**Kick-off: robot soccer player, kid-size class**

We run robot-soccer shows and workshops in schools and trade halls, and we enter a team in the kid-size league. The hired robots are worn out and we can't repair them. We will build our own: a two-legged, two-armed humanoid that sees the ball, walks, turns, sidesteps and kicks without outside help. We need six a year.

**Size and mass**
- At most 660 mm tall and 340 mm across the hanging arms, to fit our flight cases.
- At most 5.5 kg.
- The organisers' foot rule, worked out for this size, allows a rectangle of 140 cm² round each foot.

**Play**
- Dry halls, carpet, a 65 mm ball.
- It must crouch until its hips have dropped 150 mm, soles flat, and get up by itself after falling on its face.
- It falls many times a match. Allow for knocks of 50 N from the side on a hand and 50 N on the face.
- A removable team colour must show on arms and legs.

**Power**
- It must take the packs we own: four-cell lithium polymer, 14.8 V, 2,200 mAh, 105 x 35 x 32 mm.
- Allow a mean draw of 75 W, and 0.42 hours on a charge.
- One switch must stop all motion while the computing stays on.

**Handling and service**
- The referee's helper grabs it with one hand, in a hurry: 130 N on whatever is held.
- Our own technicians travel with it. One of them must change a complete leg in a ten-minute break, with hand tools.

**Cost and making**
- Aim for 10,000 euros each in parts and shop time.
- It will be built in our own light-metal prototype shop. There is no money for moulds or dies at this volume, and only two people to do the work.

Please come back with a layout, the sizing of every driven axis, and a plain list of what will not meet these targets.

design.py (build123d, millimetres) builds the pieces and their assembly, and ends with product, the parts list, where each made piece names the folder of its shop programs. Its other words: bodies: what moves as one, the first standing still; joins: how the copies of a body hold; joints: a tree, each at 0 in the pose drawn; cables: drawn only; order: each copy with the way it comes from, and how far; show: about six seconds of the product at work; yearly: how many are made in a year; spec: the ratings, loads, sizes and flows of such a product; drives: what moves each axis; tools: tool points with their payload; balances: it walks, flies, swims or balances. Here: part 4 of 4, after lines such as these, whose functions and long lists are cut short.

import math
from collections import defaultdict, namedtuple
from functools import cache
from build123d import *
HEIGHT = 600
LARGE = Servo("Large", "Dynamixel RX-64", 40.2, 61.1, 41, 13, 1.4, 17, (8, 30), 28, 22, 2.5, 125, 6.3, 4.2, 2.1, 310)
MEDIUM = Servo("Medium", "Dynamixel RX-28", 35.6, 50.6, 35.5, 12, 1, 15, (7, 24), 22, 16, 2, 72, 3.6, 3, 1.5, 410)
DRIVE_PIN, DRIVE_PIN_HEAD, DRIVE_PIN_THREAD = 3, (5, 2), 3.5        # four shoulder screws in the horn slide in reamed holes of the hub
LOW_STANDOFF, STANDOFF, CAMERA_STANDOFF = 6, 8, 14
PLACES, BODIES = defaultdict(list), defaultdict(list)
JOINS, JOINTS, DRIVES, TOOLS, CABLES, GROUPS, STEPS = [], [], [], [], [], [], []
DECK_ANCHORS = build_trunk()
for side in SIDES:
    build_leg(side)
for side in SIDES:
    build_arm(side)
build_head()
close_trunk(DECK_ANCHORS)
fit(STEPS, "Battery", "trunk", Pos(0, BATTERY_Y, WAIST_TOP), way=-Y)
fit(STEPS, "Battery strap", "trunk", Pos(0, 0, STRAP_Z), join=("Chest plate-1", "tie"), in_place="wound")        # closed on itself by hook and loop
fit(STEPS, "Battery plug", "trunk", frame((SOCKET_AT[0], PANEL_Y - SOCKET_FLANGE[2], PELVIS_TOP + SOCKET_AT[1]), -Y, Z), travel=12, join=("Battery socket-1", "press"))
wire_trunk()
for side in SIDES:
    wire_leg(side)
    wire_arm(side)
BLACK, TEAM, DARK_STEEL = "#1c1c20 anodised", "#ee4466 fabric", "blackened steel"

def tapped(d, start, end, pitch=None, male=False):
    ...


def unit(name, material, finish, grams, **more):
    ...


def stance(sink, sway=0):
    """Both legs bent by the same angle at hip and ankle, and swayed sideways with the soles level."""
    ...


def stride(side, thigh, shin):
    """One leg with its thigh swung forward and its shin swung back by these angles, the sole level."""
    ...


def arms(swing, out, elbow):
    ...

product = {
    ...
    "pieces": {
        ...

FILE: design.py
        "Drive pin": unit("socket shoulder screw 3 f9 x 5, M2", "stainless steel 303", "stainless steel", 0.6,
                          threads=[tapped(MEDIUM.horn_thread, (0, 0, 0), (0, 0, -DRIVE_PIN_THREAD), male=True)]),
        "Mount screw": {"bought": "ISO7380 M2.5x4", "finish": DARK_STEEL},
        "Lug screw": {"bought": "ISO7380 M2.5x6", "finish": DARK_STEEL},
        "Long lug screw": {"bought": "ISO7380 M2.5x8", "finish": DARK_STEEL},
        "Board screw": {"bought": "ISO7380 M2.5x5", "finish": DARK_STEEL},
        "Frame screw": {"bought": "ISO7380 M3x6", "finish": DARK_STEEL},
        "Long frame screw": {"bought": "ISO7380 M3x8", "finish": DARK_STEEL},
        "Tab screw": {"bought": "ISO7380 M3x5", "finish": "stainless steel"},
        "Crown screw": {"bought": "ISO10642 M3x14", "finish": "stainless steel"},
        "Shell screw": {"bought": "ISO7380 M3x30", "finish": "stainless steel"},
        "Horn screw": {"bought": "ISO4762 M2x6", "finish": DARK_STEEL},
        "Long horn screw": {"bought": "ISO4762 M2x8", "finish": DARK_STEEL},
        "Hub screw": {"bought": "ISO10642 M2x8", "finish": DARK_STEEL},
        "Spacer screw": {"bought": "ISO4762 M3x35", "finish": DARK_STEEL},
        "Sunk lug screw": {"bought": "ISO10642 M2.5x8", "finish": DARK_STEEL},
        "Sunk frame screw": {"bought": "ISO10642 M3x8", "finish": DARK_STEEL},
        "Guard screw": {"bought": "ISO10642 M3x6", "finish": DARK_STEEL},
        "Idler screw": {"bought": "ISO10642 M3x14", "finish": "stainless steel"},
        "Long idler screw": {"bought": "ISO10642 M3x16", "finish": "stainless steel"},
        "Clinch nut": {"bought": "CLINCH M3"},
        "Low standoff": {"bought": f"STANDOFF M2.5x{LOW_STANDOFF}"},
        "Standoff": {"bought": f"STANDOFF M2.5x{STANDOFF}"},
        "Camera standoff": {"bought": f"STANDOFF M2.5x{CAMERA_STANDOFF}"},
        "Insert": {"bought": "INSERT M3x5"},
        "Washer": {"bought": "ISO7089 M3", "finish": DARK_STEEL},
    },
    "bodies": dict(BODIES),
    "joins": JOINS,
    # The ranges are the limits set in the servos. Hip extension and toe-down ankle pitch end just before the leg pads reach the buffers on the cross webs.
    # The controller keeps limbs off each other and off the trunk.
    "joints": JOINTS,
    "drives": DRIVES,
    "tools": TOOLS,
    "balances": True,
    "cables": CABLES,
    "order": STEPS,
    "show": [
        {"move": {"neck yaw": 55, **arms(0, 5, 10)}, "seconds": 0.6},
        {"move": {"neck yaw": -45, **stance(15), "right hip yaw": -15, "left hip yaw": 15}, "seconds": 0.8},
        {"move": {"neck yaw": -10, **stance(15, 9), "right hip yaw": 0, "left hip yaw": 0, **arms(0, 20, 20)}, "seconds": 0.6},
        {"move": {**stride("right", 5, 75), "right ankle pitch": 55, "right hip yaw": 15, **arms(40, 20, 30)}, "seconds": 0.7},
        {"move": {**stride("right", 55, -40), "right ankle pitch": -25, "right hip yaw": 0, **arms(-45, 25, 10)}, "seconds": 0.45},
        {"move": {**stance(15, 9), **arms(0, 15, 10)}, "seconds": 0.7},
        {"move": {"neck yaw": 0, **stance(0), **arms(0, 100, 50)}, "seconds": 1.1},
        {"move": {**arms(0, 0, 0)}, "seconds": 1},
    ],
    "spec": {"size": [305, None, HEIGHT], "grams": 4800, "volts": 14.8, "watts": 75, "run_hours": 0.42,
             # Carried with a jerk of 2.8 g, knocks on the hand and on the face, and the leg joints forced until their servos give way.
             "loads": [{"on": "Lifting handle-1", "newtons": 130, "way": [0, 0, 1]}, {"on": "Hand tip-1", "newtons": 50, "way": [-1, 0, 0]},
                       {"on": "Lens guard-1", "newtons": 50, "way": [0, -1, 0]},
                       *({"joint": f"right {joint}", "newton_metres": LARGE.holding} for joint in ("hip roll", "hip pitch", "upper knee", "ankle pitch"))]},
}
